**Product brief: round peg solitaire board**

**What and why**
- A round tabletop peg solitaire set for one player: a board and its 33 playing pieces, laid out as the English cross (rows of 3, 3, 7, 7, 7, 3, 3).
- For families, gift buyers and older players who want a quiet game that can stay out on the table.

**Who plays**
- Ages 7 and up, including adults with stiff fingers.

**Goals**
- A piece set down up to 5 mm off its place settles there by itself.
- At least 12 mm of room for a fingertip on two opposite sides of every piece on the field, even with the board full.
- All 32 pieces removed in a game stay on or in the board, off the field, in view and easy to count.
- Pieces stand out clearly from the board.
- Fingers can get under the board to lift it off a table.

**Limits**
- No more than 320 mm across, to suit shop and home shelves.
- No more than 40 mm high at any stage of the game.
- No more than 750 g for the complete set.

**Use and environment**
- With the board tilted by 10°, pieces in play stay put and removed pieces stay on the board, off the field.
- An adult may lean a hand anywhere on it (100 N). It must not tip or be damaged.
- Heated homes, 40 to 65% relative humidity over the year. Pieces must not jam and the board must not rock.

**Standards**
- EN 71 toy safety, including coatings and small-part warnings.

**Volume and making**
- 10,000 sets a year.
- We are a wooden-games maker with sawing, planing, turning, routing, drilling, gluing, sanding and spraying. Our suppliers cover timber and sheet, turned goods, glass, metal fittings, textiles and moulded parts.

**Design reasoning**

**Balls or pegs**

The brief asks two things of a move: the piece finds its own place from 5 mm off, and stiff fingers can pick it up. A peg fails the first, because it has to be aimed into its hole. Removed pegs would also need 32 more holes to stand in. A ball over a hollow rolls to the lowest point unaided, so I choose balls.

Ball size pulls on everything else. At 25 mm, with 12 mm between neighbours, the pitch is 37 mm and the outermost places lie √10 × 37 = 117 mm from the centre. A ring of removed balls outside them needs a centre line at 142 mm or more, so the balls alone reach 309 mm across with the removed ones touching those on the field. With 7 mm of clearance between them it is 323 mm, over the limit. In beech, 33 such balls weigh about 190 g. An 18 mm ball is 2.2 g, or 73 g for the set, and is a stock size. Glass at 18 mm would be about 7.6 g each, 250 g in all, a third of the mass limit. I take 18 mm beech.

**Where the removed balls go**

Thirty-two balls leave the field: the first one, then one for each of 31 jumps. A drawer underneath would hold them, but 12 mm of board, 10.5 mm of ball standing above it, 18 mm of drawer space and a 4 mm floor come to 44.5 mm. That breaks the 40 mm limit and hides the balls. A ring groove round the field keeps them in view in a single row that can be counted.

The pitch is 32.3 mm, which leaves 14.3 mm between balls. The outermost cups are then 102.1 mm from the centre. I put the groove on a 254 mm diameter, so a removed ball clears the nearest ball on the field by 6.9 mm in plan. The groove's centre line is 798 mm long and takes 44 balls.

The groove has a 9.5 mm radius and is 4 mm deep. A static tilt of 10° is easy; the harder case is a ball that rolls from the high side to the low side. It drops 254 × sin 10° = 44 mm and arrives with v² = 10/7 × g × h = 0.62 m²/s². Turning on a 127 mm radius takes 4.9 m/s², the slope adds 1.7, and 9.7 m/s² presses the ball down, so the wall must reach about 34°. At 4 mm deep it rises to 51° below the rounded lip. At 2 mm it would reach only 36°, which is no margin. Going deeper widens the mouth, and its outer edge already meets the start of the rounded board edge, so a deeper groove would eat into the rim.

**A cup that lets go of the ball**

Each cup is part of a sphere of 9.5 mm radius, 7.5 mm deep. The ball touches at the bottom and has 0.5 mm of play on the radius. Its widest part stands 1.5 mm above the field, where finger and thumb can pinch it. A cup deeper than 9 mm would sink the widest part below the surface.

The play covers the worst sum I can find on the diameter: a ball 0.3 mm over size, about 0.2 mm of varnish in the cup (0.1 mm on each side), and 0.26 mm of shrinkage across the grain (1.4% for a 4% change in wood moisture). That is under 0.8 mm out of 1 mm.

Cup mouths and both groove lips are rounded to 1 mm, since fingers meet them at every move. The rounding opens each cup mouth to 20.1 mm, so a ball up to about 10 mm off centre rolls in.

**The disc**

The board is solid American soft maple of 0.55 to 0.60 g/cm³: pale against dark balls, and close-grained enough for small rounded lips. Veneered MDF would show its core in every cup and, at 0.75 g/cm³, weigh more. I use an 18 mm edge-glued panel as it comes, already sanded, so neither face has to be planed. That leaves 10.5 mm of wood under a cup and 14 mm under the groove.

The board is 285 mm across. Its edge is rounded to 8 mm above and below, with a 2 mm land between, and the lower rounding gives fingertips a start under the edge. The underside is flat, with no feet, so a leaning hand presses straight through the wood into the table. The rounding does leave the last 8 mm unsupported. 100 N there gives 0.80 N·m of tipping. The lightest board with its balls is held down by 6.4 N × 134.5 mm = 0.86 N·m, or 0.83 with the 32 removed balls gathered on the pressed side, little above 0.80, so 100 N on its rim has to be tried. Empty, it has only 5.7 N × 134.5 mm = 0.76 N·m, and tips if the whole load stands on the last 0.4 mm of the rim. A 7 mm lower rounding would hold it, with 0.77 N·m against 0.70, but takes room from the fingertips. The two have to be tried together, and the model does not have the smaller rounding yet.

Thickness decides the wood. The board's volume is about 1,050 cm³. In hard maple of 0.70 g/cm³ that is 0.73 kg, and 0.81 kg with the balls, about 60 g over the limit. Thinning the panel means milling both faces and sanding them again, and I prefer to keep the stock panel and take the lighter soft maple. It makes at most 1,050 × 0.60 + 73 = 703 g with the balls. Varnish 0.1 mm thick on about 1,400 cm² of board is 14 cm³, or some 17 g at 1.2 g/cm³, so the heaviest set comes to about 720 g. That is over my working aim of 680 g but inside the limit, and a varnished set must be weighed. What I give up is hardness, so the dent test has to be made in this softer wood.

**Cutting and buying**

A lathe would turn the disc and groove, but not the 32 cups off its axis; those would need a second machine and a second centring. A router does the outline, upper rounding, groove and cups in one clamping, so all of them share one centre. It asks for hollows that a ball-nosed cutter can enter, and 9.5 mm radii allow one of up to 19 mm diameter. The board is then turned over, located from its cups, and given the lower rounding. After sanding, both faces get the same varnish, so that they take up moisture alike. Nothing is fixed across the grain, so the disc is free to move by about 4 mm over the year.

The balls are bought: undrilled 18 mm beech, dyed dark brown and varnished to EN 71-3. At 330,000 a year they are work for a ball turner's automatic lathes, and the play in the cups means they need no sorting by size.

Assembly is short. Let the varnished board dry, check on a flat table that it does not rock, try one ball in the cups and round the groove, then set the 33 balls in from above.

**Against the brief**

- Self-placing from 5 mm: met, about 10 mm.
- Fingertip room of 12 mm: met. It is 14.3 mm between neighbours, and 13.3 mm if both balls are pushed together. The outermost balls have only 6.9 mm towards a removed ball, so they are pinched along the edge of the cross, where there is room on both sides. Whether stiff fingers can pinch a ball that stands 10.5 mm proud is to be tried.
- Removed pieces kept, in view and countable: met, 44 places for 32 balls.
- Contrast: met, dark brown on pale maple.
- Lifting off a table: to be tested with stiff fingers. The 8 mm lower rounding narrows quickly, to about 1 mm of gap 4 mm in from the edge, so only the fingertips get under. If they slip, the rim needs finger hollows, which are not in the model yet, and a new tipping sum.
- Width of 320 mm: met, 285 mm, plus a few millimetres of swelling.
- Height of 40 mm: met, 32 mm to the top of a ball in the groove.
- Mass of 750 g: met by the sum above, about 720 g at most with varnish, if no panel is over 0.60 g/cm³. Soft maple can run denser, and the limit is reached at (750 − 73 − 17) / 1,050 = 0.63 g/cm³, so panels must be weighed on arrival; the varnished set is still to be weighed.
- Tilt of 10°: met for balls in play, whose cup walls reach 73°, and for a single removed ball, which rolls round the groove but needs only 34° of a wall that reaches 51°. A full row of removed balls knocking together is to be tested.
- 100 N hand: **missed** in one case, the lightest board standing empty, which tips under the whole load at the extreme edge; the lower rounding must shrink, or the board gain weight, before release. With its balls that board has less than a tenth in hand, so its rim is to be tested. Whether a single ball carrying the whole load dents its cup, or the groove, where it bears on a smaller patch, is to be tested.
- Humidity: no jamming, met by the sum above. Flatness over a year is to be tested.
- EN 71: to be tested on the finished set. The balls are small parts, so the pack needs the warning for children under three.
- Volume of 10,000 a year: routing and bought balls suit it; router hours are not costed.

design.py (build123d, millimetres) builds the pieces and their assembly, and ends with product, the parts list, where each made piece names the folder of its shop programs. Its other words: bodies: what moves as one, the first standing still; joins: how the copies of a body hold; joints: a tree, each at 0 in the pose drawn; order: each copy with the way it comes from, and how far; show: about six seconds of the product at work; carries: the load of its use; yearly: how many are made in a year; spec: the ratings, loads, sizes and flows of such a product.

FILE: design.py
from math import cos, radians, sin

from build123d import *


# Board: one disc out of an edge-glued panel, grain along y; the panel's glued strips are drawn as one solid
BOARD_WOOD = "soft maple"  # American, 0.55 to 0.60 g/cm³; hard maple would put the set over 750 g
BOARD_D = 285
BOARD_T = 18  # a stock panel, which keeps its sanded faces; the underside is plain and flat
EDGE_R = 8  # outer edge, above and below

# Ring groove for the captured balls
GROOVE_D = 254  # on its centre line
GROOVE_R = 9.5  # a ball lies on the floor, clear of both lips
GROOVE_DEPTH = 4
LIP_R = 1  # both edges of the groove, and the mouth of each cup

# Cups, in the English cross of 33
PITCH = 32.3
CUP_R = 9.5  # takes a stock 18 mm wooden ball with 0.5 of play all round; spherical floor
CUP_DEPTH = 7.5  # the ball's widest part stands above the field for the fingers
CELLS = [(i, j) for j in range(-3, 4) for i in range(-3, 4) if min(abs(i), abs(j)) <= 1]
CUPS = [(i * PITCH, j * PITCH) for i, j in CELLS]

# Balls: stock undrilled wooden balls, sold dyed and varnished; loose, one to a cup
BALL_WOOD = "beech"  # pale wood under the dark dye
BALL_D = 18
BALL_Z = BOARD_T - CUP_DEPTH + BALL_D / 2
LIFT = 20  # a hand lifts a ball this high, clear of the others


def make_board():
    with BuildPart() as board:
        with BuildSketch(Plane.XZ) as section:
            Rectangle(BOARD_D / 2, BOARD_T, align=Align.MIN)
            fillet(section.vertices().group_by(Axis.X)[-1], EDGE_R)
            with Locations((GROOVE_D / 2, BOARD_T - GROOVE_DEPTH + GROOVE_R)):
                Circle(GROOVE_R, mode=Mode.SUBTRACT)
            lips = section.vertices().sort_by_distance((GROOVE_D / 2, BOARD_T))[:2]
            fillet(lips, LIP_R)
        revolve(axis=Axis.Z)
        with Locations(*[(x, y, BOARD_T - CUP_DEPTH + CUP_R) for x, y in CUPS]):
            Sphere(CUP_R, mode=Mode.SUBTRACT)
        field = board.faces().filter_by(Plane.XY).sort_by(Axis.Z)[-1]
        fillet(field.inner_wires().edges(), LIP_R)
    return board.part


def make_ball():
    with BuildPart() as ball:
        Sphere(BALL_D / 2)
    return ball.part


def in_groove(angle):
    """The place of a ball that lies in the groove."""
    return GROOVE_D / 2 * cos(radians(angle)), GROOVE_D / 2 * sin(radians(angle)), BOARD_T - GROOVE_DEPTH + BALL_D / 2


def in_cup(i, j):
    """The place of a ball that lies in a cup."""
    return i * PITCH, j * PITCH, BALL_Z


def carried(name, cell, to):
    """A loose ball is lifted out of its cup, and carried in an arc over its neighbours to its new place."""
    start, end = Vector(in_cup(*cell)), Vector(to)
    midway, across = (start + end) / 2, Vector(0, 0, 1).cross(end - start).normalized()
    return {"name": name, "type": "turn-slide", "on": "board", "moves": name, "loose": True,
            "at": list(midway), "axis": [0, 0, 1], "about": list(across),
            "range": {"slide": [0, LIFT], "turn": [0, 180]}, "after": {f"{name}.slide": LIFT}}


def played(name):
    """Lift, carry, set down."""
    return [{"move": {f"{name}.slide": LIFT}, "seconds": 0.3},
            {"move": {f"{name}.turn": 180}, "seconds": 0.7},
            {"move": {f"{name}.slide": 0}, "seconds": 0.3}]


if __name__ == "__main__":
    board, ball = make_board(), make_ball()
    assembly = Compound(children=[
        Location((0, 0, 0)) * board,  # Board-1
        *[Location(in_cup(*cell)) * ball for cell in CELLS],  # Ball
    ])

# The opening of a game: each ball's cell, and where it goes
MOVES = {"centre ball": ((0, 0), in_groove(215)),
         "first jumper": ((0, -2), in_cup(0, 0)),
         "first capture": ((0, -1), in_groove(230)),
         "second jumper": ((-2, -1), in_cup(0, -1)),
         "second capture": ((-1, -1), in_groove(245))}
BALLS = {cell: f"Ball-{n}" for n, cell in enumerate(CELLS, 1)}
IN_PLAY = {name: [BALLS[cell]] for name, (cell, _) in MOVES.items()}

product = {
    "name": "Peg solitaire",
    "yearly": 10000,
    "pieces": {"Board": {"folder": "board", "material": BOARD_WOOD, "finish": "oak"},
               "Ball": {"bought": f"wooden ball {BALL_D} mm, undrilled {BALL_WOOD}, dyed dark brown and varnished to EN 71-3",
                        "material": BALL_WOOD, "grams": 2.2, "finish": "rosewood"}},
    "bodies": {"board": ["Board-1"], **IN_PLAY},
    # All 33 balls are equally loose: each can go to any empty cup, or roll all round the groove.
    "joins": [[copy, "Board-1", "rests"] for copy in BALLS.values() if [copy] not in IN_PLAY.values()],
    "joints": [carried(name, cell, to) for name, (cell, to) in MOVES.items()],
    "order": [{"put": ["Board-1"]}, {"put": list(BALLS.values()), "from": [0, 0, 1], "travel": LIFT}],
    "show": [step for name in MOVES for step in played(name)],
    "carries": [{"on": ["Board-1"], "newtons": 100}],  # a player's hand leans on the board
    "spec": {"size": [BOARD_D, BOARD_D, None], "grams": 720},
}
